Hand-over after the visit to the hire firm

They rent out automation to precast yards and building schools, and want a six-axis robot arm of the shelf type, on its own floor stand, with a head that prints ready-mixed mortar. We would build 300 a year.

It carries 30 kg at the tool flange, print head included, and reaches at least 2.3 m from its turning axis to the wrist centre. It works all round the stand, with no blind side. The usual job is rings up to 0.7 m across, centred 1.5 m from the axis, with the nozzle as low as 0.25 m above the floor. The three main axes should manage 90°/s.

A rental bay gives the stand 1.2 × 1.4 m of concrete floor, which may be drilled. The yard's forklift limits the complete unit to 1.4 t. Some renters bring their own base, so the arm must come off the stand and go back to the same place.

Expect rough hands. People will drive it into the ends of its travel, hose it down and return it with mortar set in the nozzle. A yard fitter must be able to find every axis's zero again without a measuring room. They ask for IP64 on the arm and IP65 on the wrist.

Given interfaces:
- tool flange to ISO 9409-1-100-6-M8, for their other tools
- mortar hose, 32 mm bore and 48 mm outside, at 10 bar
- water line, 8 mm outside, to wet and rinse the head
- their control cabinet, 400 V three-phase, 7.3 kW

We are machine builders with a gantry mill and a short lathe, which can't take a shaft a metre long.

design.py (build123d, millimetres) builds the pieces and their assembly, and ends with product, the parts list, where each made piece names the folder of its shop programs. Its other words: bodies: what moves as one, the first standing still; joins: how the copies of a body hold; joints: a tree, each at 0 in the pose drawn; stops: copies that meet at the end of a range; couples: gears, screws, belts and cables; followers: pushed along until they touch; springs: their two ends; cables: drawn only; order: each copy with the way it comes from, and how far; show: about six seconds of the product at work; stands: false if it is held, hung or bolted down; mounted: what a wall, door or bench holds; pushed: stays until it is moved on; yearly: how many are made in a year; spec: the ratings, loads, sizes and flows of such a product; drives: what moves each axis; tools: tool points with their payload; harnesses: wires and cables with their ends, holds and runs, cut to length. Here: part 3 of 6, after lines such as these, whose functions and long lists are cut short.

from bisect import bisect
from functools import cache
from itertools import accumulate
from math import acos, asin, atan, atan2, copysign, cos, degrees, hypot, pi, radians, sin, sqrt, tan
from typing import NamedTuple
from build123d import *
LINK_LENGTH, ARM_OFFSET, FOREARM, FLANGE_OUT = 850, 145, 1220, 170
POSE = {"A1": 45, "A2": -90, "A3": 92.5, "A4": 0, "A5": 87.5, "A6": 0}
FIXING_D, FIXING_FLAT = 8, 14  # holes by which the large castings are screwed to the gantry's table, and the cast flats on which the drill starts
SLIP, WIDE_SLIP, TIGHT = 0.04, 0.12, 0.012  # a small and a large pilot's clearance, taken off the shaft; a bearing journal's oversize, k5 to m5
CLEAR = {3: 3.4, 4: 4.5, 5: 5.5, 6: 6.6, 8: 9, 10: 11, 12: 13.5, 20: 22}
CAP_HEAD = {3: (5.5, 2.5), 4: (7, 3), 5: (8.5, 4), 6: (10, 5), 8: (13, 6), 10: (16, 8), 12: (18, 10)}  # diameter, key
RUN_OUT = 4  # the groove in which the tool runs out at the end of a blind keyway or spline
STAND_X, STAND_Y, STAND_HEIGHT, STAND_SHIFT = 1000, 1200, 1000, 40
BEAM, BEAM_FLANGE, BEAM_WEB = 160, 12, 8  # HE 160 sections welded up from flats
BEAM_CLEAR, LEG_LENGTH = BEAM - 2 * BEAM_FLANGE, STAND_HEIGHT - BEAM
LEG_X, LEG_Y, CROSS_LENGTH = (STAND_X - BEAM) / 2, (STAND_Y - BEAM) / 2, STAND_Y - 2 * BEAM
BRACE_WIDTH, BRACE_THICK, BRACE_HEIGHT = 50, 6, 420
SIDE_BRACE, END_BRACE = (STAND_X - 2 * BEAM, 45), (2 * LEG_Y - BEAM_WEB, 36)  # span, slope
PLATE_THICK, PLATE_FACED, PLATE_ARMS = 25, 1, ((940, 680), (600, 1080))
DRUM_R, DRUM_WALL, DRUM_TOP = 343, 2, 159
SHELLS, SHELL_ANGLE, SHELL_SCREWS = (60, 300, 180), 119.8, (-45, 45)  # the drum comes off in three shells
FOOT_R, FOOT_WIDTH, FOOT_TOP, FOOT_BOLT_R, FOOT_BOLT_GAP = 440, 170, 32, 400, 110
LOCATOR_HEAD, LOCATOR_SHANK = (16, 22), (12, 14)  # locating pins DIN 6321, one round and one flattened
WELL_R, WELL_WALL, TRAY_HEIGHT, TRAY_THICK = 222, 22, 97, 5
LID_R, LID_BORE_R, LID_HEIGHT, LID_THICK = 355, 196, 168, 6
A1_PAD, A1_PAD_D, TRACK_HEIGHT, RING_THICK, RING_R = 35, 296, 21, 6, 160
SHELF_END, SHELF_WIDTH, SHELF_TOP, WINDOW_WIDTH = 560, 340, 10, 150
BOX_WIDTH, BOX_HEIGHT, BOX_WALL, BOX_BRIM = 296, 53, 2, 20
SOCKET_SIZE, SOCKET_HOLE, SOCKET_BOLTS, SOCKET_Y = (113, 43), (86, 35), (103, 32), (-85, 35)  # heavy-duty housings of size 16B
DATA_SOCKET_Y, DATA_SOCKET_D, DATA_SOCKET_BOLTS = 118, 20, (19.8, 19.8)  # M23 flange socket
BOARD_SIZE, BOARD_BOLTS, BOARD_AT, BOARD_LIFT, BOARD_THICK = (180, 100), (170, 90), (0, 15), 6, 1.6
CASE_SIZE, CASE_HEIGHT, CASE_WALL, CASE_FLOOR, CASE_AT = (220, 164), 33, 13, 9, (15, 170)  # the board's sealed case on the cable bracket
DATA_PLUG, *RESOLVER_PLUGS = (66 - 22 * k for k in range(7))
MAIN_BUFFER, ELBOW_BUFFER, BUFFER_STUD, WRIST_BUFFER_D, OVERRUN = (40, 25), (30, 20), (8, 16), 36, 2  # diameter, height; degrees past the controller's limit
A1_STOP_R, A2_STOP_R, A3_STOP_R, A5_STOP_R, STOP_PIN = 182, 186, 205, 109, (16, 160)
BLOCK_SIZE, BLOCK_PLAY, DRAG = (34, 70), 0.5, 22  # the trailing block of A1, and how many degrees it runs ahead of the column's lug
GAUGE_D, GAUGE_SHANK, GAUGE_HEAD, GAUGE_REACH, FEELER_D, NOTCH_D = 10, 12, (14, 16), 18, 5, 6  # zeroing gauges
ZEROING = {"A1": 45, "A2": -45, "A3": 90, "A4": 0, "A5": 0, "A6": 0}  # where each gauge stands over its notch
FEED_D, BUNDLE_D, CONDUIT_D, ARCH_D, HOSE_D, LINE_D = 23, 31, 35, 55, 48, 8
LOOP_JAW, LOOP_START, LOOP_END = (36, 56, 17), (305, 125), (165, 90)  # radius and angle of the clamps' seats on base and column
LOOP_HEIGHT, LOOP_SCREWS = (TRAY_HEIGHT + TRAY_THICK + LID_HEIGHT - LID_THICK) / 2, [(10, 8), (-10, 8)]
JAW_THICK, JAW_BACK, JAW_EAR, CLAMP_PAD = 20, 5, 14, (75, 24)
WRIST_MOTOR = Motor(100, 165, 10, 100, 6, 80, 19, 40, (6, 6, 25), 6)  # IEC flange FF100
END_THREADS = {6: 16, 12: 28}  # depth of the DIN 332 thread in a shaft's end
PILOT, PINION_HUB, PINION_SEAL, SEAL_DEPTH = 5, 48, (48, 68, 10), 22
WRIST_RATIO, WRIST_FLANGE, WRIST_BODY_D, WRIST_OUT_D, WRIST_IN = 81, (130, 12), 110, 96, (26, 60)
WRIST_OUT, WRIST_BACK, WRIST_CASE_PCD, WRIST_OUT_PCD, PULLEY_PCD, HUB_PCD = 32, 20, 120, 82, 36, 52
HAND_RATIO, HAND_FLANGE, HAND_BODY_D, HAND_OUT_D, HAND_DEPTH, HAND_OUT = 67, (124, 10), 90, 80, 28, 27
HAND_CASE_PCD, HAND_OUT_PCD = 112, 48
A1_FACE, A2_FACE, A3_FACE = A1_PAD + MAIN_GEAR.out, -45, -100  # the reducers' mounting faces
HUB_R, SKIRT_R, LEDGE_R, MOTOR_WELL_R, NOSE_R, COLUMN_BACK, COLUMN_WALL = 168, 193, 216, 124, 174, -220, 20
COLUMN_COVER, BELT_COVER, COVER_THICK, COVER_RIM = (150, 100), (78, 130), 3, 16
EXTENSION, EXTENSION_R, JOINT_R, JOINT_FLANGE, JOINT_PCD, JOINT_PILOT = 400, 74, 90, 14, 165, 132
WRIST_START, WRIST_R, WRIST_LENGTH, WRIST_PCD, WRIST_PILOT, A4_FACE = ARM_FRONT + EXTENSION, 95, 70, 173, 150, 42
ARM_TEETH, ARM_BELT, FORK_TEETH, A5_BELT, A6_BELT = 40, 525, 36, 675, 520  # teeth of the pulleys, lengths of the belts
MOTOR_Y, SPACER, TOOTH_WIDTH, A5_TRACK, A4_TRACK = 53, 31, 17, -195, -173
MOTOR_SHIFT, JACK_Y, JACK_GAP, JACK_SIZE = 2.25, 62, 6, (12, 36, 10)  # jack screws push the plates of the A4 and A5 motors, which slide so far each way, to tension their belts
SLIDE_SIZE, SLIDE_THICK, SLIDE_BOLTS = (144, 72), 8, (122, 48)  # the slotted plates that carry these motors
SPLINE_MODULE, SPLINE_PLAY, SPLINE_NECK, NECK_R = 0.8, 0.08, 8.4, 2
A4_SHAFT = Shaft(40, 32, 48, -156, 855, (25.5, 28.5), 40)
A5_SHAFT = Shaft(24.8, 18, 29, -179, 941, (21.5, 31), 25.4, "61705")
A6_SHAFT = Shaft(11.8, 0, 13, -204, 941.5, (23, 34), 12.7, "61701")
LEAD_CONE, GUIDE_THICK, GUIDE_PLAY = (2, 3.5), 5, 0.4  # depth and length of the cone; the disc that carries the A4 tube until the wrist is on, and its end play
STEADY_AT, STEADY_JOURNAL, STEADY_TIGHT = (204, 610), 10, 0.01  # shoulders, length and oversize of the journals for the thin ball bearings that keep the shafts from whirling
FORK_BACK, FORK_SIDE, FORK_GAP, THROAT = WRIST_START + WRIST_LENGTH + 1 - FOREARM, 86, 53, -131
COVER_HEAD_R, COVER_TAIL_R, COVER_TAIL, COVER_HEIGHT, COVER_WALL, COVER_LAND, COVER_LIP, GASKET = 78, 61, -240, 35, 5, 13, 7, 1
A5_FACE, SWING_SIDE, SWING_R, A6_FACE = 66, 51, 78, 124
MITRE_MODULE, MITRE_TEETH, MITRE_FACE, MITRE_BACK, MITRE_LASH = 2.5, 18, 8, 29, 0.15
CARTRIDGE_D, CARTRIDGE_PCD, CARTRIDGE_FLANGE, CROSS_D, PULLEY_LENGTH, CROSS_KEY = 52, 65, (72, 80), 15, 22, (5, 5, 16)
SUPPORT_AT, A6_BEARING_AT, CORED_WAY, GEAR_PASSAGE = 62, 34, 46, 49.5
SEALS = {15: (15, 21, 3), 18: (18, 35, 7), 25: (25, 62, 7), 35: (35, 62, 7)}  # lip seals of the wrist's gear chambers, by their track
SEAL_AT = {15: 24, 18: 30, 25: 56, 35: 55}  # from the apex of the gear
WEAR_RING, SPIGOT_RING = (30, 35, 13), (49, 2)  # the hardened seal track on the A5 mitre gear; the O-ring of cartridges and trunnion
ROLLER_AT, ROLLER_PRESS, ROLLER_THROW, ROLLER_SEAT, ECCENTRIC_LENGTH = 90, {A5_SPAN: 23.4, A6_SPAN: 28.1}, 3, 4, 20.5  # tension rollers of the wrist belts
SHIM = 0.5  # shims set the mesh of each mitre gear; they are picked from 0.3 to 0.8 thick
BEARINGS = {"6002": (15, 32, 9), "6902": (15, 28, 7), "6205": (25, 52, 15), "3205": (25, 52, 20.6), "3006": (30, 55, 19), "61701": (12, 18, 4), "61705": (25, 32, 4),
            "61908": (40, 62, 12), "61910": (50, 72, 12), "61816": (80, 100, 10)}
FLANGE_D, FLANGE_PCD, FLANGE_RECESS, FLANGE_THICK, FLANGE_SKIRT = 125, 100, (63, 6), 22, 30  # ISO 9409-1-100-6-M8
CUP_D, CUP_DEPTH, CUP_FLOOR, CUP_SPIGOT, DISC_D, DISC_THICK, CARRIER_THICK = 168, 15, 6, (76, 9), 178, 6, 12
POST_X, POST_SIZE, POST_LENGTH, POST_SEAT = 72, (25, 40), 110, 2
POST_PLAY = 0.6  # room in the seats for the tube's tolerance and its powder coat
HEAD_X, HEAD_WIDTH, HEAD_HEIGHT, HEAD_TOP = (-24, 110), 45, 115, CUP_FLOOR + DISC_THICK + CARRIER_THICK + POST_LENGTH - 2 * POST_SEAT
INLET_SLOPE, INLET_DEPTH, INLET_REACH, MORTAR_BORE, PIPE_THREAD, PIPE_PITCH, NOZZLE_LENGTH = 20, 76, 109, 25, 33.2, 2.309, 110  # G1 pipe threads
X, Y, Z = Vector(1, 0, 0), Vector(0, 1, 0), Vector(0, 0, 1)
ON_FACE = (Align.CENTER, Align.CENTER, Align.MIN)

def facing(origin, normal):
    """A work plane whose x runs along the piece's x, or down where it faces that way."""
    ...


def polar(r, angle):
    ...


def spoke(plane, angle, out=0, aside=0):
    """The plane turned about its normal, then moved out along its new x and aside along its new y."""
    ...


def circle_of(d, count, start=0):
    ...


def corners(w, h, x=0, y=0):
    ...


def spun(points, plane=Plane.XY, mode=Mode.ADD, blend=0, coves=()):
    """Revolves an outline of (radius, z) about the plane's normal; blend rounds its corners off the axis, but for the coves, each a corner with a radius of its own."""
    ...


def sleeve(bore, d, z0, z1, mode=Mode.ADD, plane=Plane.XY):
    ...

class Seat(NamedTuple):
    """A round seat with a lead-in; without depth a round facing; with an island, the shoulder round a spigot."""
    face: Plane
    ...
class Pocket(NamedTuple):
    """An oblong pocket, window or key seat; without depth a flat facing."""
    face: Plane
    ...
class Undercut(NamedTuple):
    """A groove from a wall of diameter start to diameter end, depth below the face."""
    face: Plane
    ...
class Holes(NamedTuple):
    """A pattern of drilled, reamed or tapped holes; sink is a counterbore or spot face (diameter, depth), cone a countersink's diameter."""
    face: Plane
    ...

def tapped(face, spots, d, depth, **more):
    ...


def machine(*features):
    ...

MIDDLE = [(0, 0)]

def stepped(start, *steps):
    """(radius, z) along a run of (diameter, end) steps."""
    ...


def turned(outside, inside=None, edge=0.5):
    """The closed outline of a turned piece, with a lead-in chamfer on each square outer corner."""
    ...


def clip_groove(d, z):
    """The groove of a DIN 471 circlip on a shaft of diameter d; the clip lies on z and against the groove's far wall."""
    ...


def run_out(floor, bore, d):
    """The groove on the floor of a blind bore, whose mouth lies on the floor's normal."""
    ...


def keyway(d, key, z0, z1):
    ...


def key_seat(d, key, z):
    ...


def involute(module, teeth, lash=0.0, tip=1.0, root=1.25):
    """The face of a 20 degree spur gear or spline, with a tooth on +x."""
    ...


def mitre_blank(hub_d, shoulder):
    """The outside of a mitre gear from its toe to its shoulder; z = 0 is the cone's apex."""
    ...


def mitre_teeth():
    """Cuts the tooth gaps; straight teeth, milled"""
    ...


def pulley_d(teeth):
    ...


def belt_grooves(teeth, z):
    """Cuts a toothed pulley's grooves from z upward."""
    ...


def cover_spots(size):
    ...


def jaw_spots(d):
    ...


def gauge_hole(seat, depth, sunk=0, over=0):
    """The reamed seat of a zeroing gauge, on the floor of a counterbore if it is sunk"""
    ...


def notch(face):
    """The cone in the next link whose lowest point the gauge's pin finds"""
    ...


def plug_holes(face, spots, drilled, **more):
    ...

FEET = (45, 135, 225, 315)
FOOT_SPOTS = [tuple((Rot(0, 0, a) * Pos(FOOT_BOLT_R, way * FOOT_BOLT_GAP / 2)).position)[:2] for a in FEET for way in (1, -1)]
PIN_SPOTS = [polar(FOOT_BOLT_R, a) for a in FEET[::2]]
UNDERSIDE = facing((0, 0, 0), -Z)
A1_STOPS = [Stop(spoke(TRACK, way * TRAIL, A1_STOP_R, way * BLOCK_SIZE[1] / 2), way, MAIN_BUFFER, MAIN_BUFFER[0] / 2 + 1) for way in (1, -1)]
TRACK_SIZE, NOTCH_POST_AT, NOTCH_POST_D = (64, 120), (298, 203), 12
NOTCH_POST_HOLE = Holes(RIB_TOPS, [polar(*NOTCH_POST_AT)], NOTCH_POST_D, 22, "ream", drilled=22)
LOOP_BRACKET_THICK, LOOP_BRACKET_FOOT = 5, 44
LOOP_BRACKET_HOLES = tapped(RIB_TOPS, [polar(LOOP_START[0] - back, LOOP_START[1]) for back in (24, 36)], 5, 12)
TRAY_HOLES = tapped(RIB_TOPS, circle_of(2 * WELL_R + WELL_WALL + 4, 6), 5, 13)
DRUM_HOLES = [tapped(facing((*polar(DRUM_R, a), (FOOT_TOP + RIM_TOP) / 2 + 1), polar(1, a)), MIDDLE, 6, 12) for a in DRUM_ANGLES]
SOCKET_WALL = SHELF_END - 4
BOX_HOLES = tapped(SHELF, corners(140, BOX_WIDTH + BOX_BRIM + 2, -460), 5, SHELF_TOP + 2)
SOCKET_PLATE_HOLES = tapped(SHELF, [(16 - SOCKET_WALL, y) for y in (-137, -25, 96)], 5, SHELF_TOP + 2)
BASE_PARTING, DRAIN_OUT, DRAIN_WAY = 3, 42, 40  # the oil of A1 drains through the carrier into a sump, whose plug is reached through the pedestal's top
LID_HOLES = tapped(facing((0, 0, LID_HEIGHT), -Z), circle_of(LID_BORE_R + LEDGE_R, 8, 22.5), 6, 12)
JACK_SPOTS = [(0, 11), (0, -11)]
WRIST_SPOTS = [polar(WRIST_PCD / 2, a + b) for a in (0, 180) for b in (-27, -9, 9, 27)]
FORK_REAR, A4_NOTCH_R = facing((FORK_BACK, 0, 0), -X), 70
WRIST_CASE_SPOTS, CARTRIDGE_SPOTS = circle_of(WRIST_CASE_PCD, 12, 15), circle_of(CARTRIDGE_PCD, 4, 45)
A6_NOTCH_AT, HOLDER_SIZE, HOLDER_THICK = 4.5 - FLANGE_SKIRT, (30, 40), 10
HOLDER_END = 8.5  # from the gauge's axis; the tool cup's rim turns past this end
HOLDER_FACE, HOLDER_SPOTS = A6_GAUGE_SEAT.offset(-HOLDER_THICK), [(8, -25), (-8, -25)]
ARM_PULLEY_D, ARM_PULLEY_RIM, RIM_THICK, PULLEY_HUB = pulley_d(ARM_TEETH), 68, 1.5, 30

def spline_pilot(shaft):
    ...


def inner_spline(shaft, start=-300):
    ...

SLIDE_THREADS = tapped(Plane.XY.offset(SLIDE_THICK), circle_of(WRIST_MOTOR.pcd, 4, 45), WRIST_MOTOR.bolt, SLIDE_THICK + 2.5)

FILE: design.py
def make_slide_plate():
    with BuildPart() as plate:
        with BuildSketch() as plan:
            Rectangle(WRIST_MOTOR.side, WRIST_MOTOR.side)
            Rectangle(*SLIDE_SIZE)
            fillet(plan.vertices(), 6)
            pierce(MIDDLE, WRIST_MOTOR.spigot + 0.3)
            with Locations(*corners(*SLIDE_BOLTS)):
                SlotCenterToCenter(2 * MOTOR_SHIFT, CLEAR[WRIST_MOTOR.bolt], mode=Mode.SUBTRACT)
        extrude(amount=SLIDE_THICK)
        machine(SLIDE_THREADS)
    return plate.part


JACK_HOLES = Holes(Plane.XY.offset(JACK_SIZE[2]), JACK_SPOTS, CLEAR[5], JACK_SIZE[2] + 1)
JACK_THREAD = tapped(facing((-JACK_SIZE[0] / 2, 0, JACK_SIZE[2] / 2), -X), MIDDLE, 5, JACK_SIZE[0] + 2)


def make_jack_block():
    with BuildPart() as block:
        Box(*JACK_SIZE, align=ON_FACE)
        machine(JACK_HOLES, JACK_THREAD)
    return block.part


# ================================================================ the three nested shafts: z is the arm's x
def spline_necks(shaft):
    """Diameter and middles of the necks in which the hob runs out."""
    rear, front = (length - NECK_R - SPLINE_NECK / 2 for length in shaft.splines)
    return SPLINE_MODULE * (shaft.teeth - 2.5) - 0.1, (shaft.start + rear, shaft.end - front)


def shaft_steps(shaft):
    """Diameter and end of each step from the rear end to the front journal."""
    if not shaft.steady:
        return []
    journal, (rear, front) = BEARINGS[shaft.steady][0] + STEADY_TIGHT, STEADY_AT
    return [(shaft.d, rear - STEADY_JOURNAL), (journal, rear), (shaft.stock, front), (journal, front + STEADY_JOURNAL)]


def drive_shaft(shaft):
    neck, (rear, front) = spline_necks(shaft)
    with BuildPart() as part:
        r, (depth, length) = shaft.d / 2, LEAD_CONE
        spun([(shaft.bore / 2, shaft.start), *stepped(shaft.start, *shaft_steps(shaft), (shaft.d, shaft.end - length)), (r - depth, shaft.end), (shaft.bore / 2, shaft.end)])
        with BuildSketch(Plane.XZ), Locations(*((neck / 2 + NECK_R, z) for z in (rear, front))):
            SlotCenterToCenter(SPLINE_NECK, 2 * NECK_R, 90)
        revolve(axis=Axis.Z, mode=Mode.SUBTRACT)
        for start, end in ((shaft.start, rear), (front, shaft.end)):
            with BuildSketch(Plane.XY.offset(start)):
                Circle(shaft.d)
                add(involute(SPLINE_MODULE, shaft.teeth, tip=1.2), mode=Mode.SUBTRACT)
            extrude(amount=end - start, mode=Mode.SUBTRACT)
    return part.part


def make_a4_tube():
    return drive_shaft(A4_SHAFT)


def make_a5_tube():
    return drive_shaft(A5_SHAFT)


def make_a6_shaft():
    return drive_shaft(A6_SHAFT)


def make_tube_guide():
    with BuildPart() as guide:
        with BuildSketch():
            Circle(JOINT_PILOT / 2 - 0.1)
            Circle(A4_SHAFT.d / 2 + 0.5, mode=Mode.SUBTRACT)
        extrude(amount=GUIDE_THICK)
    return guide.part


# ================================================================ turned pieces of the wrist
WRIST_HOUSING = turned(stepped(-PILOT, (WRIST_PILOT - WIDE_SLIP, 0), (2 * WRIST_R, WRIST_LENGTH)), stepped(-PILOT, (WRIST_FLANGE[0] + 8, A4_FACE), (WRIST_BODY_D, WRIST_LENGTH)), 1)
A4_CASE_HOLES = tapped(facing((0, 0, A4_FACE), -Z), WRIST_CASE_SPOTS, 5, 15)
WRIST_HOLES = Holes(Plane.XY.offset(WRIST_LENGTH), WRIST_SPOTS, CLEAR[8], WRIST_LENGTH + 1)
A4_GAUGE_SEAT = facing((0, A4_NOTCH_R, WRIST_LENGTH + 1), Y - Z).offset(GAUGE_REACH + 2)
A4_GAUGE = gauge_hole(A4_GAUGE_SEAT, 25, 16, 10)


def make_wrist_housing():
    with BuildPart() as housing:
        spun(WRIST_HOUSING)
        machine(A4_CASE_HOLES, WRIST_HOLES, A4_GAUGE)
    return housing.part


A4_HUB = turned(stepped(WRIST_BACK - 1.5, (WRIST_IN[1] + 6, WRIST_BACK + 6), (44.5, 51)),
                [*stepped(WRIST_BACK - 1.5, (WRIST_IN[1], WRIST_BACK), (spline_pilot(A4_SHAFT), 48.5)), (21, 51)])  # with a funnel for the tube
A4_HUB_HOLES = Holes(facing((0, 0, WRIST_BACK), -Z), circle_of(HUB_PCD, 4), CLEAR[4], 7)


def make_a4_hub():
    with BuildPart() as hub:
        spun(A4_HUB)
        inner_spline(A4_SHAFT)
        machine(A4_HUB_HOLES)
    return hub.part


FORK_PULLEY_D, FORK_PULLEY_RIM, FORK_TRACK = pulley_d(FORK_TEETH), 62, (PULLEY_LENGTH - TOOTH_WIDTH) / 2
FORK_PULLEY = turned(stepped(0, (23, FORK_TRACK - RIM_THICK), (FORK_PULLEY_RIM, FORK_TRACK), (FORK_PULLEY_D, FORK_TRACK + TOOTH_WIDTH), (23, PULLEY_LENGTH)),
                     stepped(0, (CROSS_D + SLIP, PULLEY_LENGTH)), 0.4)
A5_PULLEY_TOP = WRIST_BACK + FORK_TRACK + TOOTH_WIDTH
A5_PULLEY = turned(stepped(WRIST_BACK - 6, (WRIST_IN[0] - SLIP, WRIST_BACK), (FORK_PULLEY_RIM, WRIST_BACK + FORK_TRACK), (FORK_PULLEY_D, A5_PULLEY_TOP)), stepped(WRIST_BACK - 6, (18, A5_PULLEY_TOP)))
A5_PULLEY_HOLES = Holes(Plane.XY.offset(A5_PULLEY_TOP), circle_of(PULLEY_PCD, 4, 45), CLEAR[4], 21, sink=(8, 4.5))


def make_fork_pulley():
    with BuildPart() as pulley:
        spun(FORK_PULLEY)
        belt_grooves(FORK_TEETH, FORK_TRACK)
        keyway(CROSS_D, CROSS_KEY, 0, PULLEY_LENGTH)
    return pulley.part


def make_a5_pulley():
    with BuildPart() as pulley:
        spun(A5_PULLEY)
        belt_grooves(FORK_TEETH, WRIST_BACK + FORK_TRACK)
        machine(A5_PULLEY_HOLES)
    return pulley.part


def mitre_outline(hub_d, shoulder, *steps, bore=None):
    outside = mitre_blank(hub_d, shoulder) + stepped(shoulder, *steps)
    return turned(outside, bore and stepped(outside[0][1], *bore), 0.4)


CROSS_HUB, INNER_BEARING_AT, OUTER_BEARING_AT, CROSS_END = 18, 38, FORK_SIDE - BEARINGS["6002"][2], FORK_SIDE + PULLEY_LENGTH - 0.5
CROSS_SHAFT = mitre_outline(CROSS_HUB, INNER_BEARING_AT, (CROSS_D + TIGHT, CROSS_END))
CROSS_KEY_SEAT, CROSS_THREAD = key_seat(CROSS_D, CROSS_KEY, FORK_SIDE + PULLEY_LENGTH / 2 - 1), tapped(Plane.XY.offset(CROSS_END), MIDDLE, 6, 15)
# The solid shank of the A6 gear reaches back through a seal in the A5 gear, so both splines lie behind the teeth and outside the grease
A5_SPLINE, A6_SPLINE, A6_SHANK = (29, 64), (113, 135), 15  # floor and mouth of the sockets
A5_MITRE = mitre_outline(36, MITRE_BACK - SHIM, (30 + TIGHT, A5_SPLINE[1]), bore=[(A6_SHANK + 0.4, SEAL_AT[A6_SHANK]), (SEALS[A6_SHANK][1], A5_SPLINE[0]), (spline_pilot(A5_SHAFT), A5_SPLINE[1])])
A5_MITRE_GROOVES = [clip_groove(30, MITRE_BACK + BEARINGS["3006"][2]), run_out(Plane.XY.offset(A5_SPLINE[0]), spline_pilot(A5_SHAFT), 25.6)]
A6_MITRE = mitre_outline(31, MITRE_BACK - SHIM, (25 + TIGHT, 54), (A6_SHANK, A6_SPLINE[1]), bore=[(0, A6_SPLINE[0]), (spline_pilot(A6_SHAFT), A6_SPLINE[1])])
A6_MITRE_GROOVES = [clip_groove(25, MITRE_BACK + BEARINGS["3205"][2]), run_out(Plane.XY.offset(A6_SPLINE[0]), spline_pilot(A6_SHAFT), 12.5)]
HAND_TRACK_END = SEAL_AT[25] + SEALS[25][2] + 2
HAND_MITRE, HAND_MITRE_GROOVE = mitre_outline(31, A6_BEARING_AT - SHIM, (25 + TIGHT, HAND_TRACK_END), (CROSS_D, A6_FACE - 5)), clip_groove(25, A6_BEARING_AT + BEARINGS["6205"][2])
HAND_KEY_SEAT = key_seat(CROSS_D, CROSS_KEY, A6_FACE - 17)


def mitre_gear(outline, *features, spline=None):
    with BuildPart() as gear:
        spun(outline)
        machine(*features)
        if spline:
            inner_spline(*spline)
        mitre_teeth()
    return gear.part

def make_cross_shaft():
    return mitre_gear(CROSS_SHAFT, CROSS_KEY_SEAT, CROSS_THREAD)


def make_a5_mitre_gear():
    return mitre_gear(A5_MITRE, *A5_MITRE_GROOVES, spline=(A5_SHAFT, A5_SPLINE[0] + RUN_OUT))


def make_a6_mitre_gear():
    return mitre_gear(A6_MITRE, *A6_MITRE_GROOVES, spline=(A6_SHAFT, A6_SPLINE[0] + RUN_OUT))


def make_hand_mitre_gear():
    return mitre_gear(HAND_MITRE, HAND_MITRE_GROOVE, HAND_KEY_SEAT)


def cartridge_outline(seat, *flange):
    (_, d, width), (_, seal_d, seal) = BEARINGS["6002"], SEALS[CROSS_HUB]
    end = OUTER_BEARING_AT + width
    return turned(stepped(MITRE_BACK, (CARTRIDGE_D - SLIP, seat + SHIM), *flange, (44, end)),
                  stepped(MITRE_BACK, (seal_d, SEAL_AT[CROSS_HUB] + seal), (d, INNER_BEARING_AT + width), (d - 5, OUTER_BEARING_AT), (d, end)))


def spigot_groove(seat):
    return Undercut(Plane.XY.offset(seat - 6), CARTRIDGE_D + 1, SPIGOT_RING[0], 0, 2.65)


CARTRIDGE = cartridge_outline(CARTRIDGE_FLANGE[0], (78, CARTRIDGE_FLANGE[1]))
TRUNNION = cartridge_outline(SWING_SIDE, (85, SUPPORT_AT), (BEARINGS["61816"][0] + TIGHT, CARTRIDGE_FLANGE[1]))
CARTRIDGE_HOLES, TRUNNION_HOLES = (Holes(Plane.XY.offset(CARTRIDGE_FLANGE[1]), CARTRIDGE_SPOTS, CLEAR[5], CARTRIDGE_FLANGE[1] - seat + 1) for seat in (CARTRIDGE_FLANGE[0], SWING_SIDE))
CARTRIDGE_GROOVE, TRUNNION_GROOVES = spigot_groove(CARTRIDGE_FLANGE[0]), [spigot_groove(SWING_SIDE), clip_groove(80, SUPPORT_AT + BEARINGS["61816"][2])]
SLEEVE_ENDS = INNER_BEARING_AT + BEARINGS["6002"][2], OUTER_BEARING_AT
BEARING_SLEEVE = turned(stepped(SLEEVE_ENDS[0], (19.5, SLEEVE_ENDS[1])), stepped(SLEEVE_ENDS[0], (CROSS_D + 0.1, SLEEVE_ENDS[1])), 0.3)


def lathe_piece(outline, *features):
    with BuildPart() as piece:
        spun(outline)
        machine(*features)
    return piece.part


def make_cartridge():
    return lathe_piece(CARTRIDGE, CARTRIDGE_GROOVE, CARTRIDGE_HOLES)


def make_trunnion():
    return lathe_piece(TRUNNION, *TRUNNION_GROOVES, TRUNNION_HOLES)


def make_mesh_shim():
    with BuildPart() as shim:
        with BuildSketch():
            Circle(39)
            Circle(CARTRIDGE_D / 2 + 0.2, mode=Mode.SUBTRACT)
            pierce(CARTRIDGE_SPOTS, CLEAR[5])
        extrude(amount=SHIM)
    return shim.part


def make_bearing_sleeve():
    return lathe_piece(BEARING_SLEEVE)


ROLLER_BORE, _, ROLLER_WIDTH = BEARINGS["6902"]
ECCENTRIC, ECCENTRIC_GROOVE = turned(stepped(0, (18.5, ROLLER_SEAT), (ROLLER_BORE + TIGHT, ECCENTRIC_LENGTH)), edge=0.3), clip_groove(ROLLER_BORE, ROLLER_SEAT + 2 * ROLLER_WIDTH)
ECCENTRIC_HOLES = [Holes(Plane.XY.offset(ECCENTRIC_LENGTH), [(x, 0)], d, depth) for x, d, depth in ((ROLLER_THROW, CLEAR[5], ECCENTRIC_LENGTH + 1), (-3.8, 3, 6))]  # for its screw and a pin spanner


def make_eccentric():
    return lathe_piece(ECCENTRIC, ECCENTRIC_GROOVE, *ECCENTRIC_HOLES)


FLANGE_SEAT = A6_FACE + HAND_OUT - FLANGE_OUT
TOOL_FLANGE = turned(stepped(-FLANGE_SKIRT, (FLANGE_D - SLIP, 0)),
                     stepped(-FLANGE_SKIRT, (HAND_BODY_D + 20, -FLANGE_THICK), (HAND_OUT_D, FLANGE_SEAT), (26, -FLANGE_RECESS[1]), (FLANGE_RECESS[0], 0)), 0.8)
A6_NOTCH = notch(facing((0, FLANGE_D / 2, A6_NOTCH_AT), Y))
FLANGE_SPOTS, FLANGE_PIN = circle_of(FLANGE_PCD, 6, 30), [(-FLANGE_PCD / 2, 0)]
FLANGE_HOLES = Holes(Plane.XY.offset(-FLANGE_RECESS[1]), circle_of(HAND_OUT_PCD, 8, 22.5), CLEAR[6], 14, sink=(11, 6.5))
FLANGE_WORK = [FLANGE_HOLES, tapped(Plane.XY, FLANGE_SPOTS, 8, 13), Holes(Plane.XY, FLANGE_PIN, 8, 9, "ream")]


def make_tool_flange():
    return lathe_piece(TOOL_FLANGE, *FLANGE_WORK, A6_NOTCH)


# ================================================================ stops and gauges
BLOCK_HEIGHT = A1_FACE - TRACK_HEIGHT - RING_THICK - BLOCK_PLAY
BLOCK_HOLES = Holes(Plane.XY.offset(BLOCK_HEIGHT), [(9, 0), (-9, 0)], CLEAR[6], BLOCK_HEIGHT + 1, sink=(11, 13))
BLOCK_THREADS = [tapped(facing((0, stop.way * BLOCK_SIZE[1] / 2, stop.lift - RING_THICK), stop.way * Y), MIDDLE, BUFFER_STUD[0], BUFFER_STUD[1] + 2) for stop in A1_STOPS]


def make_trailing_block():
    """It carries the two buffers of A1, and fills the gap between the base's track and the column's skirt, so that it can't tip"""
    with BuildPart() as block:
        Box(*BLOCK_SIZE, BLOCK_HEIGHT, align=ON_FACE)
        machine(BLOCK_HOLES, *BLOCK_THREADS)
    return block.part


# A zeroing gauge, z from its seat. The spring holds the pin back; the probe, set on the head, presses it onto the next link
PRESSED, SPRING_FLOOR, GAUGE_SPRING, FEELER_CLIP = 0.03, -2, (7.4, 0.6, 14, 20), (4, 9, 0.7)  # spring: diameter, wire, fitted and free length; DIN 6799: groove, diameter, thickness
GAUGE = turned(stepped(-GAUGE_SHANK, (GAUGE_D + PRESSED, 0), GAUGE_HEAD), stepped(-GAUGE_SHANK, (FEELER_D, SPRING_FLOOR), (8, GAUGE_HEAD[1])))
FEELER = turned([(0.5, 1.5 - GAUGE_REACH), *stepped(-GAUGE_SHANK - 1.6, (FEELER_D - SLIP, SPRING_FLOOR + GAUGE_SPRING[2]), (7.8, GAUGE_HEAD[1] - 1))], edge=0.3)
FEELER_STROKE, SLANTED_STROKE = 3.3, 3.8  # to the bottom of the notch; the A4 gauge stands at a slant to its notch
FEELER_GROOVE = Undercut(Plane.XY.offset(-GAUGE_SHANK), FEELER_D + 1, FEELER_CLIP[0], 0, 0.8)
NOTCH_POST_TOP = LID_HEIGHT - GAUGE_REACH - TRAY_HEIGHT
NOTCH_POST, A1_NOTCH = turned(stepped(-20, (NOTCH_POST_D + PRESSED, 0), (16, NOTCH_POST_TOP))), notch(Plane.XY.offset(NOTCH_POST_TOP))


def make_gauge_cartridge():
    return lathe_piece(GAUGE)


def make_gauge_pin():
    return lathe_piece(FEELER, FEELER_GROOVE)


def make_gauge_spring():
    d, wire, fitted, _ = GAUGE_SPRING
    with BuildPart() as spring:
        sleeve(d - 2 * wire, d, 0, fitted)
    return spring.part


def make_notch_post():
    return lathe_piece(NOTCH_POST, A1_NOTCH)


HOLDER_HOLES = Holes(Plane.XY.offset(HOLDER_THICK), HOLDER_SPOTS, CLEAR[5], HOLDER_THICK + 1)
HOLDER_WORK = [HOLDER_HOLES, gauge_hole(HOLDER_HOLES.face, HOLDER_THICK + 1)]


def make_gauge_holder():
    """It lies in a slot of the swing housing and holds the A6 gauge over the flange's skirt"""
    with BuildPart() as holder:
        with BuildSketch(), Locations((0, HOLDER_END - HOLDER_SIZE[1] / 2)):
            RectangleRounded(*HOLDER_SIZE, 4)
        extrude(amount=HOLDER_THICK)
        machine(*HOLDER_WORK)
    return holder.part


# ================================================================ print head: z from the flange face, x toward the hose
def relief(d, pitch, width):
    """The groove at the end of an outside thread that runs up to a shoulder on z = 0."""
    return Undercut(Plane.XY, d + 1, round(d - 1.5 * pitch, 1), 0, width)


def spanner_flats(across, z, width):
    return [Pocket(facing((0, way * across / 2, z), way * Y), (across, width), r=4, over=6) for way in (1, -1)]


TOOL_CUP = turned(stepped(-CUP_DEPTH, (CUP_D, CUP_FLOOR), (CUP_SPIGOT[0] - SLIP, CUP_FLOOR + CUP_SPIGOT[1])),
                  stepped(-CUP_DEPTH, (CUP_D - 14, -PILOT), (FLANGE_D, 0), (FLANGE_RECESS[0], CUP_FLOOR + CUP_SPIGOT[1])), 1)
CUP_WORK = [Holes(Plane.XY.offset(CUP_FLOOR), FLANGE_SPOTS, CLEAR[8], CUP_FLOOR + 1), Holes(Plane.XY.offset(CUP_FLOOR), FLANGE_PIN, 8.1, CUP_FLOOR + 1)]
POST_SPOTS = [(POST_X, way * (POST_SIZE[1] / 2 - 5.5)) for way in (1, -1)]
CARRIER_HOLES = Holes(facing((0, 0, 0), -Z), POST_SPOTS, CLEAR[6], CARRIER_THICK + 1, sink=(11, 6.2))


def post_seat(face):
    """It locates an end of the post"""
    return Pocket(spoke(face, 0, POST_X), (POST_SIZE[0] + POST_PLAY, POST_SIZE[1] + POST_PLAY), POST_SEAT, 4, 1)


# The head prints ready-mixed mortar and mixes nothing; its valve lets in water, to wet the passage before a print and to rinse it afterwards
HEAD_STEP, VALVE_STEP, DOSING_DEPTH, LANCE_D, LANCE_TIP, DIAPHRAGM_AT = 40, (76, 72), 94, 10, MORTAR_BORE / 2, INLET_DEPTH - 12
HEAD_ROOF, HEAD_FLOOR = facing((sum(HEAD_X) / 2, 0, 0), -Z), Plane.XY.offset(HEAD_HEIGHT)
INLET_WAY = Vector(cos(radians(INLET_SLOPE)), 0, -sin(radians(INLET_SLOPE)))
INLET = facing(Z * INLET_DEPTH + INLET_WAY * INLET_REACH, INLET_WAY)
SENSOR_PORT = plug_holes(facing((0, 0, HEAD_STEP), -Z), MIDDLE, INLET_DEPTH - HEAD_STEP)
DOSING_PORT = plug_holes(facing((VALVE_STEP[0], 0, DOSING_DEPTH), X), MIDDLE, 21)
PIPE_PORTS = [tapped(HEAD_FLOOR, MIDDLE, PIPE_THREAD, 18, fine=PIPE_PITCH, drilled=22), tapped(INLET, MIDDLE, PIPE_THREAD, 21, fine=PIPE_PITCH)]  # G1
HEAD_WORK = [Pocket(HEAD_ROOF.shift_origin((-6, 0, 0)), (68, HEAD_WIDTH + 26), HEAD_STEP), post_seat(UNDERSIDE), tapped(UNDERSIDE, POST_SPOTS, 6, 11, drilled=13), SENSOR_PORT,
             PIPE_PORTS[0], Holes(HEAD_FLOOR, MIDDLE, MORTAR_BORE, HEAD_HEIGHT - INLET_DEPTH + 10),
             Pocket(spoke(HEAD_FLOOR, 0, VALVE_STEP[0] + 25), (50, HEAD_WIDTH + 26), HEAD_HEIGHT - VALVE_STEP[1]), DOSING_PORT, Holes(DOSING_PORT.face, MIDDLE, LANCE_D, VALVE_STEP[0] - LANCE_TIP + 3),
             Pocket(INLET, (100, HEAD_WIDTH + 26), over=30), PIPE_PORTS[1], Holes(INLET, MIDDLE, MORTAR_BORE - 1, INLET_REACH)]  # passages
COUPLING_LENGTH, TAIL_D, TAIL_COLLAR = 62, 34, 10
TAIL_FACE = INLET.offset(COUPLING_LENGTH)
HOSE_TAIL = turned(stepped(-18, (PIPE_THREAD, 0), (45, TAIL_COLLAR), (TAIL_D, TAIL_COLLAR + 48)), stepped(-18, (MORTAR_BORE, TAIL_COLLAR + 48)), 1.5)
PIPE_RELIEF, TAIL_FLATS = relief(PIPE_THREAD, PIPE_PITCH, 4), spanner_flats(41, TAIL_COLLAR / 2, TAIL_COLLAR + 4)
BARBS = [Undercut(Plane.XY.offset(TAIL_COLLAR + z), TAIL_D + 1, TAIL_D - 2.4, 0, 3) for z in (12, 20, 28, 36)]  # the ferrule presses the hose into these
NOZZLE_COLLAR, NOZZLE_D, TIP_COLLAR, SPOUT_D, TIP_LENGTH = (54, 32), 44, (52, 26), 34, 46  # the collars' diameter and length
NOZZLE_END, TIP_THREAD = NOZZLE_LENGTH - TIP_LENGTH, (36, 1.5, 12)  # the tip unscrews for washing
NOZZLE_THREAD = tapped(Plane.XY.offset(NOZZLE_END), MIDDLE, TIP_THREAD[0], TIP_THREAD[2] + 1, fine=TIP_THREAD[1], drilled=TIP_THREAD[2] + 4)
NOZZLE = turned(stepped(-15, (PIPE_THREAD, 0), NOZZLE_COLLAR, (NOZZLE_D, NOZZLE_END)), stepped(-15, (MORTAR_BORE, NOZZLE_END - NOZZLE_THREAD.pilot[1]), (NOZZLE_THREAD.pilot[0], NOZZLE_END)), 0.6)
NOZZLE_TIP = turned(stepped(-TIP_THREAD[2], (TIP_THREAD[0], 0), TIP_COLLAR, (SPOUT_D, TIP_LENGTH)), stepped(-TIP_THREAD[2], (MORTAR_BORE, TIP_LENGTH)), 0.8)
TIP_RELIEF = relief(*TIP_THREAD[:2], 3)
NOZZLE_FLATS, TIP_FLATS = (spanner_flats(across, length / 2, length + 4) for across, (_, length) in ((50, NOZZLE_COLLAR), (46, TIP_COLLAR)))


def make_tool_cup():
    return lathe_piece(TOOL_CUP, *CUP_WORK)


def make_tool_post():
    with BuildPart() as post:
        with BuildSketch():
            RectangleRounded(*POST_SIZE, 4)
            RectangleRounded(POST_SIZE[0] - 4, POST_SIZE[1] - 4, 2, mode=Mode.SUBTRACT)
        extrude(amount=POST_LENGTH)
    return post.part


def make_head_block():
    with BuildPart() as block:
        with Locations((sum(HEAD_X) / 2, 0, 0)):
            Box(HEAD_X[1] - HEAD_X[0], HEAD_WIDTH, HEAD_HEIGHT, align=ON_FACE)
        machine(*HEAD_WORK)
    return block.part


def make_hose_tail():
    return lathe_piece(HOSE_TAIL, PIPE_RELIEF, *BARBS, *TAIL_FLATS)


def make_nozzle():
    return lathe_piece(NOZZLE, PIPE_RELIEF, NOZZLE_THREAD, *NOZZLE_FLATS)


def make_nozzle_tip():
    return lathe_piece(NOZZLE_TIP, TIP_RELIEF, *TIP_FLATS)


# ================================================================ pieces cut from sheet
def pierce(spots, d):
    with Locations(*spots):
        Circle(d / 2, mode=Mode.SUBTRACT)


def make_tool_disc():
    with BuildPart() as disc:
        with BuildSketch():
            Circle(DISC_D / 2)
            pierce(FLANGE_SPOTS + FLANGE_PIN, CLEAR[8])
            pierce(MIDDLE, CUP_SPIGOT[0] + 0.3)
        extrude(amount=DISC_THICK)
    return disc.part


CARRIER_WORK = [Seat(UNDERSIDE, CUP_SPIGOT[0], CUP_SPIGOT[1] - DISC_THICK + 0.5), CARRIER_HOLES, Holes(UNDERSIDE, FLANGE_SPOTS, CLEAR[8], CARRIER_THICK + 1),
                Holes(UNDERSIDE, FLANGE_PIN, 8.1, CARRIER_THICK + 1), post_seat(Plane.XY.offset(CARRIER_THICK))]


def make_tool_carrier():
    with BuildPart() as carrier:
        with BuildSketch() as plan:
            Circle(70)
            with Locations((POST_X - 10, 0)):
                Rectangle(56, POST_SIZE[1] + 12)
            fillet(plan.vertices(), 6)
        extrude(amount=CARRIER_THICK)
        machine(*CARRIER_WORK)
    return carrier.part


END_WASHER = (26, 2)


def make_end_washer():
    with BuildPart() as washer:
        with BuildSketch():
            Circle(END_WASHER[0] / 2)
            pierce(MIDDLE, CLEAR[6])
        extrude(amount=END_WASHER[1])
    return washer.part


def window_cover(size):
    with BuildPart() as cover:
        with BuildSketch():
            RectangleRounded(*size, 9)
            pierce(cover_spots(size), CLEAR[5])
        extrude(amount=COVER_THICK)
    return cover.part


def make_column_cover():
    return window_cover(COLUMN_COVER)


def make_belt_cover():
    return window_cover(BELT_COVER)


def window_gasket(size):
    with BuildPart() as gasket:
        with BuildSketch():
            RectangleRounded(*size, 9)
            RectangleRounded(size[0] - 2 * COVER_RIM + 4, size[1] - 2 * COVER_RIM + 4, 12, mode=Mode.SUBTRACT)
            pierce(cover_spots(size), CLEAR[5])
        extrude(amount=GASKET)
    return gasket.part


def make_column_gasket():
    return window_gasket(COLUMN_COVER)


def make_belt_gasket():
    return window_gasket(BELT_COVER)


CLINCH_NUT = (8.7, 0.9, 11, 4)  # M6: diameter and length of its shank and of its body


def clamp_holes(face, thick, d=CONDUIT_D):
    """Tapped in plate; thinner sheet takes self-clinching nuts."""
    return tapped(face, jaw_spots(d), 6, thick + 2.5) if thick >= 6 else Holes(face, jaw_spots(d), CLINCH_NUT[0], thick)


def lying(r, angle, z, normal=Z, turn=0):
    """The seat of a clamp on a level plate; its conduit runs round A1."""
    return Plane((*polar(r, angle), z), polar(1, angle + turn), normal)


ARCH_ANGLE, ARCH_OUT, ARCH_RISER = 122, 262, 110  # the cable arch stands in a plane that faces A1
ARCH = Plane((*polar(ARCH_OUT, ARCH_ANGLE), LID_HEIGHT), polar(1, ARCH_ANGLE - 90), polar(-1, ARCH_ANGLE))
BRACKET_THICK, BRACKET_FOOT = 5, 40
BRACKET = ARCH.offset(-ARCH_D / 2 - JAW_BACK - BRACKET_THICK)
BRACKET_OUTLINE = [(-90, 0), (100, 0), (100, 40), (155, 290), (155, 378), (-70, 378), (-150, 482), (-205, 482), (-205, 400), (-130, 300), (-90, 120)]
BRACKET_FEET = [(x, 22 - BRACKET_FOOT - 8) for x in (-72, 5, 82)]
ARCH_CLAMPS = [clamp_holes(Plane((x, y, BRACKET_THICK), polar(1, turn)), BRACKET_THICK, ARCH_D) for x, y, turn in ((ARCH_RISER, 352, 0), (-160, 435, 135))]
CASE_FACE = Plane((*CASE_AT, 0), -Y, -Z)  # on the back of the bracket, with the glands toward the shoulder
CASE_FIXING = corners(CASE_SIZE[0] - 17, CASE_SIZE[1] - 17)
BRACKET_WORK = [*ARCH_CLAMPS, tapped(CASE_FACE, CASE_FIXING, 5, BRACKET_THICK + 2.5)]
LID_CLAMPS = [clamp_holes(face, LID_THICK) for face in (lying(288, 192, LID_THICK), lying(280, 288, LID_THICK, turn=-22))]
FEED_CLAMP = clamp_holes(lying(285, 62, LID_THICK, turn=36), LID_THICK, FEED_D)  # holds the conduit to the A2 motor
LID_BRACKET_HOLES = tapped(Plane.XY.offset(LID_THICK), [tuple(BRACKET.from_local_coords((x, 0, z)))[:2] for x, z in BRACKET_FEET], 6, LID_THICK + 2.5)
A1_GAUGE_SEAT = Plane((*polar(NOTCH_POST_AT[0], NOTCH_POST_AT[1] - ZEROING["A1"]), LID_THICK))
LID_WORK = [*LID_CLAMPS, FEED_CLAMP, LID_BRACKET_HOLES, gauge_hole(A1_GAUGE_SEAT, LID_THICK + 2)]
RING_STOP = tapped(Plane((A1_STOP_R, 0, RING_THICK), X), BLOCK_HOLES.spots, 6, RING_THICK + 2.5)
LID_SLOT, LID_SLOT_AT, GROMMET_HEIGHT, GROMMET_SPOT = (100, 50), Pos(-182, 182) * Rot(0, 0, 212), 34, 24  # the loop rises here


def make_drum_lid():
    with BuildPart() as lid:
        with BuildSketch():
            Circle(LID_R)
            Circle(LID_BORE_R, mode=Mode.SUBTRACT)
            pierce(LID_HOLES.spots, CLEAR[6])
            with Locations(LID_SLOT_AT):
                SlotOverall(*LID_SLOT, mode=Mode.SUBTRACT)
        extrude(amount=LID_THICK)
        machine(*LID_WORK)
    return lid.part


TRAY_SINKS = Holes(Plane.XY.offset(TRAY_THICK), TRAY_HOLES.spots, CLEAR[5], TRAY_THICK + 1, cone=11.4)


def make_cable_tray():
    """The floor on which the A1 cable loop glides"""
    with BuildPart() as tray:
        with BuildSketch():
            Circle(DRUM_R - 1)
            Circle(SKIRT_R + 3, mode=Mode.SUBTRACT)
            pierce(LOOP_BRACKET_HOLES.spots, CLEAR[5])
            pierce(NOTCH_POST_HOLE.spots, 18)
            with PolarLocations(DRUM_R - 20, 1, 165):
                RectangleRounded(130, 200, 20, mode=Mode.SUBTRACT)
        extrude(amount=TRAY_THICK)
        machine(TRAY_SINKS)
    return tray.part


LOOP_BRACKET = Plane((*polar(*LOOP_START), TRAY_HEIGHT + TRAY_THICK), polar(1, LOOP_START[1] + 90), polar(1, LOOP_START[1])).offset(-LOOP_BRACKET_THICK)
LOOP_BRACKET_THREADS = tapped(Plane((0, LOOP_HEIGHT - LOOP_BRACKET.origin.Z, LOOP_BRACKET_THICK)), LOOP_SCREWS, 5, LOOP_BRACKET_THICK + 2.5)


def make_loop_bracket():
    """It stands the clamp at the loop's fixed end upright, so that its screws face the drum's open side"""
    feet = [(0, LOOP_BRACKET.to_local_coords(place.position).Z) for place in LOOP_BRACKET_HOLES.places()]
    with BuildPart() as bracket:
        with BuildSketch(Plane.XY.offset(LOOP_BRACKET_THICK)):
            Rectangle(LOOP_JAW[0], 48, align=(Align.CENTER, Align.MIN))
        extrude(amount=-LOOP_BRACKET_FOOT)
        bend_foot(LOOP_BRACKET_THICK, LOOP_BRACKET_FOOT)
        machine(Holes(Plane.XZ, feet, CLEAR[5], LOOP_BRACKET_THICK), LOOP_BRACKET_THREADS)
    return bracket.part


def make_trailing_ring():
    """The column drags it and its block against a buttress, so that A1 stops after more than half a turn"""
    with BuildPart() as ring:
        with BuildSketch() as plan:
            Circle(RING_R)
            with Locations((A1_STOP_R - BLOCK_SIZE[0] / 2, 0)):
                Rectangle(2 * BLOCK_SIZE[0], BLOCK_SIZE[1] - 1)
            fillet(plan.vertices(), 5)
            Circle(A1_PAD_D / 2 + 0.15, mode=Mode.SUBTRACT)
        extrude(amount=RING_THICK)
        machine(RING_STOP)
    return ring.part


DRUM_FOOT, DRUM_NOTCH = FOOT_TOP + 1, SHELF_TOP + BOX_HEIGHT - BOX_WALL


SHELL_HOLES = [Holes(facing((*polar(DRUM_R + DRUM_WALL, a), DRUM_HOLES[0].face.origin.Z), polar(1, a)), MIDDLE, CLEAR[6], 2 * DRUM_WALL) for a in SHELL_SCREWS]


def make_drum_shell():
    with BuildPart() as shell:
        with BuildSketch(Plane((0, 0, DRUM_FOOT), polar(1, -SHELL_ANGLE / 2), polar(1, -SHELL_ANGLE / 2 - 90))), Locations((DRUM_R, 0)):
            Rectangle(DRUM_WALL, DRUM_TOP - DRUM_FOOT, align=Align.MIN)
        revolve(axis=Axis.Z, revolution_arc=SHELL_ANGLE)
        machine(*SHELL_HOLES)
    return shell.part


def make_rear_drum_shell():
    with BuildPart() as shell:
        add(make_drum_shell())
        with Locations((DRUM_R, 0, 0)):
            Box(40, WINDOW_WIDTH, 2 * DRUM_NOTCH, mode=Mode.SUBTRACT)  # cable window
    return shell.part


def angle_section(upright, foot, t):
    """The section of a bent angle, its heel on the origin: upright along +y, foot along +x."""
    with BuildSketch(mode=Mode.PRIVATE) as angle:
        Polygon((0, 0), (foot, 0), (foot, t), (t, t), (t, upright), (0, upright), align=None)
        fillet(angle.vertices().sort_by_distance((t, t))[0], t)
        fillet(angle.vertices().sort_by_distance((0, 0))[0], 2 * t)
    return angle.sketch


def bend_foot(t, foot):
    """Turns the part, a thick slab on z = t, into an upright sheet with a foot bent toward -z."""
    extrude(Plane((0, 0, t), -Z, X) * angle_section(600, foot, t), 400, both=True, mode=Mode.INTERSECT)


def make_cable_bracket():
    with BuildPart() as bracket:
        with BuildSketch(Plane.XY.offset(BRACKET_THICK)) as plan:
            Polygon(*BRACKET_OUTLINE, align=None)
            fillet(plan.vertices().filter_by_position(Axis.Y, 1, 600), 12)
        extrude(amount=-BRACKET_FOOT)
        bend_foot(BRACKET_THICK, BRACKET_FOOT)
        machine(Holes(Plane.XZ, BRACKET_FEET, CLEAR[6], BRACKET_THICK), *BRACKET_WORK)
    return bracket.part


SOCKET_PLATE, SOCKET_FOOT, SOCKET_UP = (BOX_WIDTH - 2 * BOX_WALL - 2, BOX_HEIGHT - BOX_WALL - 1), 26, 28


def socket_wall():
    """The upright of the socket plate, with the cut-outs for two heavy-duty housings and the data socket."""
    with BuildSketch(mode=Mode.PRIVATE) as wall:
        Rectangle(*SOCKET_PLATE, align=(Align.CENTER, Align.MIN))
        for y in SOCKET_Y:
            with Locations((-y, SOCKET_UP)):
                RectangleRounded(*SOCKET_HOLE, 2, mode=Mode.SUBTRACT)
            pierce(corners(*SOCKET_BOLTS, -y, SOCKET_UP), CLEAR[4])
        pierce([(-DATA_SOCKET_Y, SOCKET_UP)], DATA_SOCKET_D + 0.2)
        pierce(corners(*DATA_SOCKET_BOLTS, -DATA_SOCKET_Y, SOCKET_UP), CLEAR[3])
    return wall.sketch


SOCKET_PLATE_FEET = [(-y, BOX_WALL - SOCKET_WALL - x) for x, y in SOCKET_PLATE_HOLES.spots]


def make_socket_plate():
    with BuildPart() as plate:
        extrude(Plane.XY.offset(BOX_WALL) * socket_wall(), -SOCKET_FOOT)
        bend_foot(BOX_WALL, SOCKET_FOOT)
        machine(Holes(Plane.XZ, SOCKET_PLATE_FEET, CLEAR[5], BOX_WALL))
    return plate.part


BOX_TIP, BOX_HEEL, BOX_STEP = -314, -DRUM_R - 16, DRUM_FOOT + 1 - SHELF_TOP


def make_connector_box():
    """A hood over the shelf of the base, cut to the drum"""
    half, t = BOX_WIDTH / 2, BOX_WALL
    with BuildPart() as hood:
        with BuildSketch(Plane.YZ.offset(-SOCKET_WALL)) as hat:
            Polygon((0, BOX_HEIGHT - t), (half - t, BOX_HEIGHT - t), (half - t, 0), (half + BOX_BRIM, 0), (half + BOX_BRIM, t), (half, t), (half, BOX_HEIGHT), (0, BOX_HEIGHT), align=None)
            for corner, r in (((half - t, BOX_HEIGHT - t), t), ((half, BOX_HEIGHT), 2 * t), ((half, t), t), ((half - t, 0), 2 * t)):
                fillet(hat.vertices().sort_by_distance(corner)[0], r)
            mirror(about=Plane.YZ)
        extrude(amount=SOCKET_WALL + BOX_TIP)
        Cylinder(DRUM_R + DRUM_WALL + 0.5, 200, mode=Mode.SUBTRACT)
        Box(-2 * BOX_HEEL, 400, 2 * BOX_STEP, mode=Mode.SUBTRACT)
        machine(Holes(Plane.XY.offset(t), BOX_HOLES.spots, CLEAR[5], t))
    return hood.part


def make_resolver_board():
    with BuildPart() as board:
        with BuildSketch():
            Rectangle(*BOARD_SIZE)
            pierce(corners(*BOARD_BOLTS), 3.2)
        extrude(amount=BOARD_THICK)
    return board.part


# ================================================================ sealed case of the resolver board: z from its back
CASE_TOP, CASE_CORNER, CABLE_GLAND = Plane.XY.offset(CASE_HEIGHT), 6, (12, 1.5, 8)
CASE_ROOM = Pocket(CASE_TOP, tuple(side - 2 * CASE_WALL for side in CASE_SIZE), CASE_HEIGHT - CASE_FLOOR)
CASE_HOLES = Holes(CASE_TOP, CASE_FIXING, CLEAR[5], CASE_HEIGHT + 1, sink=(10, 8.5))
CASE_LID_HOLES = tapped(CASE_TOP, [*corners(110, CASE_SIZE[1] - 11), *corners(CASE_SIZE[0] - 11, 100)], 4, 10)
BOARD_HOLES = tapped(Plane.XY.offset(CASE_FLOOR), corners(*BOARD_BOLTS, *BOARD_AT), 3, 5.5)
CASE_GLAND_HOLES = tapped(facing((0, -CASE_SIZE[1] / 2, CASE_FLOOR + 10), -Y), [(x, 0) for x in (*RESOLVER_PLUGS, DATA_PLUG)], CABLE_GLAND[0], CASE_WALL + 3.5, fine=CABLE_GLAND[1])


def make_board_case():
    with BuildPart() as case:
        with BuildSketch():
            RectangleRounded(*CASE_SIZE, CASE_CORNER)
        extrude(amount=CASE_HEIGHT)
        machine(CASE_ROOM, CASE_HOLES, CASE_LID_HOLES, BOARD_HOLES, CASE_GLAND_HOLES)
    return case.part


def make_case_lid():
    with BuildPart() as lid:
        with BuildSketch():
            RectangleRounded(*CASE_SIZE, CASE_CORNER)
            pierce(CASE_LID_HOLES.spots, CLEAR[4])
        extrude(amount=COVER_THICK)
    return lid.part


def make_case_gasket():
    with BuildPart() as gasket:
        with BuildSketch():
            RectangleRounded(*CASE_SIZE, CASE_CORNER)
            RectangleRounded(*CASE_ROOM.size, CASE_ROOM.r, mode=Mode.SUBTRACT)
            pierce(CASE_LID_HOLES.spots, CLEAR[4])
        extrude(amount=GASKET)
    return gasket.part

# ================================================================ pedestal
FLATS = {"Leg flange": (BEAM_FLANGE, BEAM, LEG_LENGTH), "Leg web": (BEAM_CLEAR, BEAM_WEB, LEG_LENGTH), "Beam flange": (BEAM_FLANGE, BEAM, STAND_X),
         "Beam web": (BEAM_CLEAR, BEAM_WEB, STAND_X), "Cross flange": (BEAM_FLANGE, BEAM, CROSS_LENGTH), "Cross web": (BEAM_CLEAR, BEAM_WEB, END_BRACE[0]),
         "Beam rib": (BEAM_FLANGE, (BEAM - BEAM_WEB) / 2, BEAM_CLEAR)}


def flat_bar(name):
    with BuildPart() as bar:
        Box(*FLATS[name])
    return bar.part


def make_leg_flange():
    return flat_bar("Leg flange")


def make_leg_web():
    return flat_bar("Leg web")


def make_beam_flange():
    return flat_bar("Beam flange")


def make_beam_web():
    return flat_bar("Beam web")


def make_cross_flange():
    return flat_bar("Cross flange")


PLATE_BOLT_OFFSET, PLATE_BOLT_Y = (BEAM + BEAM_WEB) / 4, 260
PLATE_BOLTS = corners(2 * (LEG_X - PLATE_BOLT_OFFSET), 2 * PLATE_BOLT_Y)
TOP_FLANGE_HOLES = Holes(facing((BEAM_FLANGE / 2, 0, 0), X), [(way * PLATE_BOLT_Y, PLATE_BOLT_OFFSET) for way in (1, -1)], CLEAR[20], BEAM_FLANGE + 1)


def make_top_flange():
    with BuildPart() as flange:
        add(make_cross_flange())
        machine(TOP_FLANGE_HOLES)
    return flange.part


MIDDLE_FLANGE_HOLE = Holes(TOP_FLANGE_HOLES.face, [(STAND_SHIFT, DRAIN_OUT)], DRAIN_WAY, BEAM_FLANGE + 1)


def make_middle_flange():
    with BuildPart() as flange:
        add(make_cross_flange())
        machine(MIDDLE_FLANGE_HOLE)
    return flange.part


def make_cross_web():
    return flat_bar("Cross web")


def make_beam_rib():
    return flat_bar("Beam rib")


ANCHOR_HOLE = Holes(facing((BEAM_FLANGE / 2, 0, 10), X), MIDDLE, CLEAR[20], BEAM_FLANGE + 1)
LEVELLING_HOLE = tapped(facing((BEAM_FLANGE / 2, 0, -35), X), MIDDLE, 16, BEAM_FLANGE + 4)


def make_foot_plate():
    """It lies between a leg's flanges and takes an M20 floor anchor, and a bolt that levels the pedestal before it is grouted"""
    with BuildPart() as plate:
        add(make_beam_rib())
        machine(ANCHOR_HOLE, LEVELLING_HOLE)
    return plate.part


def brace(span, slope):
    """A flat along z, mitred at both ends."""
    half, mitre, w = span / cos(radians(slope)) / 2, BRACE_WIDTH / 2 * tan(radians(slope)), BRACE_WIDTH / 2
    with BuildPart() as bar:
        with BuildSketch(Plane.XZ):
            Polygon((-w, -half - mitre), (w, mitre - half), (w, half + mitre), (-w, half - mitre), align=None)
        extrude(amount=BRACE_THICK / 2, both=True)
    return bar.part


def make_side_brace():
    return brace(*SIDE_BRACE)


def make_end_brace():
    return brace(*END_BRACE)


PLATE_TOP = Plane((0, 0, PLATE_THICK), polar(1, -POSE["A1"]))
PLATE_SEATS = [Pocket(spoke(PLATE_TOP, angle, FOOT_BOLT_R - 20), (116, FOOT_WIDTH), PLATE_FACED) for angle in FEET]  # the robot's feet stand on one milled plane
PLATE_FIXING = Holes(PLATE_TOP, circle_of(500, 4, 45), FIXING_D, PLATE_THICK + 1)
PLATE_WORK = [tapped(PLATE_TOP, FOOT_SPOTS, 20, PLATE_THICK + 6), Holes(PLATE_TOP, PIN_SPOTS, LOCATOR_SHANK[0], PLATE_THICK + 2, "ream"),
              tapped(Plane((0, STAND_SHIFT, PLATE_THICK), X), PLATE_BOLTS, 20, PLATE_THICK + 6)]


def make_adapter_plate():
    with BuildPart() as plate:
        with BuildSketch() as plan:
            for size in PLATE_ARMS:
                Rectangle(*size)
            fillet(plan.vertices(), 12)
            pierce([(DRAIN_OUT, 0)], DRAIN_WAY)
        extrude(amount=PLATE_THICK)
        machine(PLATE_FIXING, *PLATE_SEATS, *PLATE_WORK)
    return plate.part


# ================================================================ bought: servo motors
def motor_sockets(motor):
    """The mouths of the power and the signal socket; a wrist motor's are angled."""
    if motor.side > 120:
        return [facing((motor.side / 2 + 18, 0, z - motor.length), X) for z in (94, 62)]
    return [facing((-motor.side / 2 - 13, 18, z - motor.length), Y) for z in (62, 26)]


def motor_rooms(motor):
    """Bore, start and end of the rooms for rotor, brake and resolver."""
    ends = [-round(share * motor.length) for share in (0.12, 0.64, 0.82, 0.94)]
    return [(round(share * motor.side), a, b) for share, a, b in zip((0.5, 0.66, 0.4), ends[1:], ends)]


def make_motor_stator(motor):
    spots, head = circle_of(motor.pcd, 4, 45), CAP_HEAD[motor.bolt][0]
    with BuildPart() as stator:
        with BuildSketch():
            RectangleRounded(motor.side, motor.side, 0.12 * motor.side)
        extrude(amount=-motor.length if motor.side < 120 else motor_rooms(motor)[0][1] - 8)
        chamfer(stator.edges().group_by(Axis.Z)[0], 5)
        with BuildSketch(*(Plane.XY.offset(-share * motor.length) for share in (0.2, 0.64))):  # seams of the end shields
            Rectangle(2 * motor.side, 2 * motor.side)
            RectangleRounded(motor.side - 3, motor.side - 3, 0.12 * motor.side, mode=Mode.SUBTRACT)
        extrude(amount=2, mode=Mode.SUBTRACT)
        if motor.side > 120:  # round brake housing, resolver cap and the block under the sockets
            spun(turned(stepped(-motor.length, (0.52 * motor.side, motor_rooms(motor)[1][1] - 4), (0.75 * motor.side, -motor.length / 2)), edge=4))
            with Locations((motor.side / 2 - 14, 0, 80 - motor.length)):
                Box(30, 34, 62)
        with BuildSketch(Plane.XY.offset(-motor.flange)):  # flutes that let a driver reach the screws
            with PolarLocations(motor.pcd / 2 + 20, 4, 45):
                SlotCenterToCenter(40, head + 12)
        extrude(amount=-motor.length, mode=Mode.SUBTRACT)
        sleeve(motor.spigot - 24, motor.spigot - SLIP, 0, 3)
        sleeve(0, motor.shaft + 6.1, motor_rooms(motor)[2][1], 0, Mode.SUBTRACT)
        for d, z0, z1 in motor_rooms(motor):
            sleeve(0, d, z0, z1, Mode.SUBTRACT)
        machine(Holes(Plane.XY, spots, motor.bolt + 1, motor.flange))
        for mouth, d in zip(motor_sockets(motor), (26, 20) if motor.side > 120 else (20, 15)):
            sleeve(0, d, -20, 0, plane=mouth)
            if motor.side < 120:
                with Locations((mouth.origin.X + 1, -4, mouth.origin.Z)):
                    Box(25, 24, 24)
    return stator.part


def motor_key_seat(motor):
    return key_seat(motor.shaft, motor.key, motor.reach / 2)


def motor_end_hole(motor):
    return tapped(Plane.XY.offset(motor.reach), MIDDLE, motor.end_thread, END_THREADS[motor.end_thread])


def make_motor_rotor(motor):
    (d, z0, z1), _, (_, end, _) = motor_rooms(motor)
    return lathe_piece(turned(stepped(end + 0.2, (motor.shaft + 6, z0 + 2), (d - 1.5, z1 - 0.2), (motor.shaft + 6, 0.5), (motor.shaft, motor.reach))), motor_key_seat(motor), motor_end_hole(motor))


def make_motor_brake(motor):
    d, z0, z1 = motor_rooms(motor)[1]
    return lathe_piece(turned(stepped(z0, (d, z1 - 10), (d - 12, z1 - 4)), stepped(z0, (motor.shaft + 7, z1 - 4))))


def make_motor_resolver(motor):
    d, z0, z1 = motor_rooms(motor)[2]
    return lathe_piece(turned(stepped(z0, (d, z1 - 3)), stepped(z0, (motor.shaft + 7, z1 - 3))))
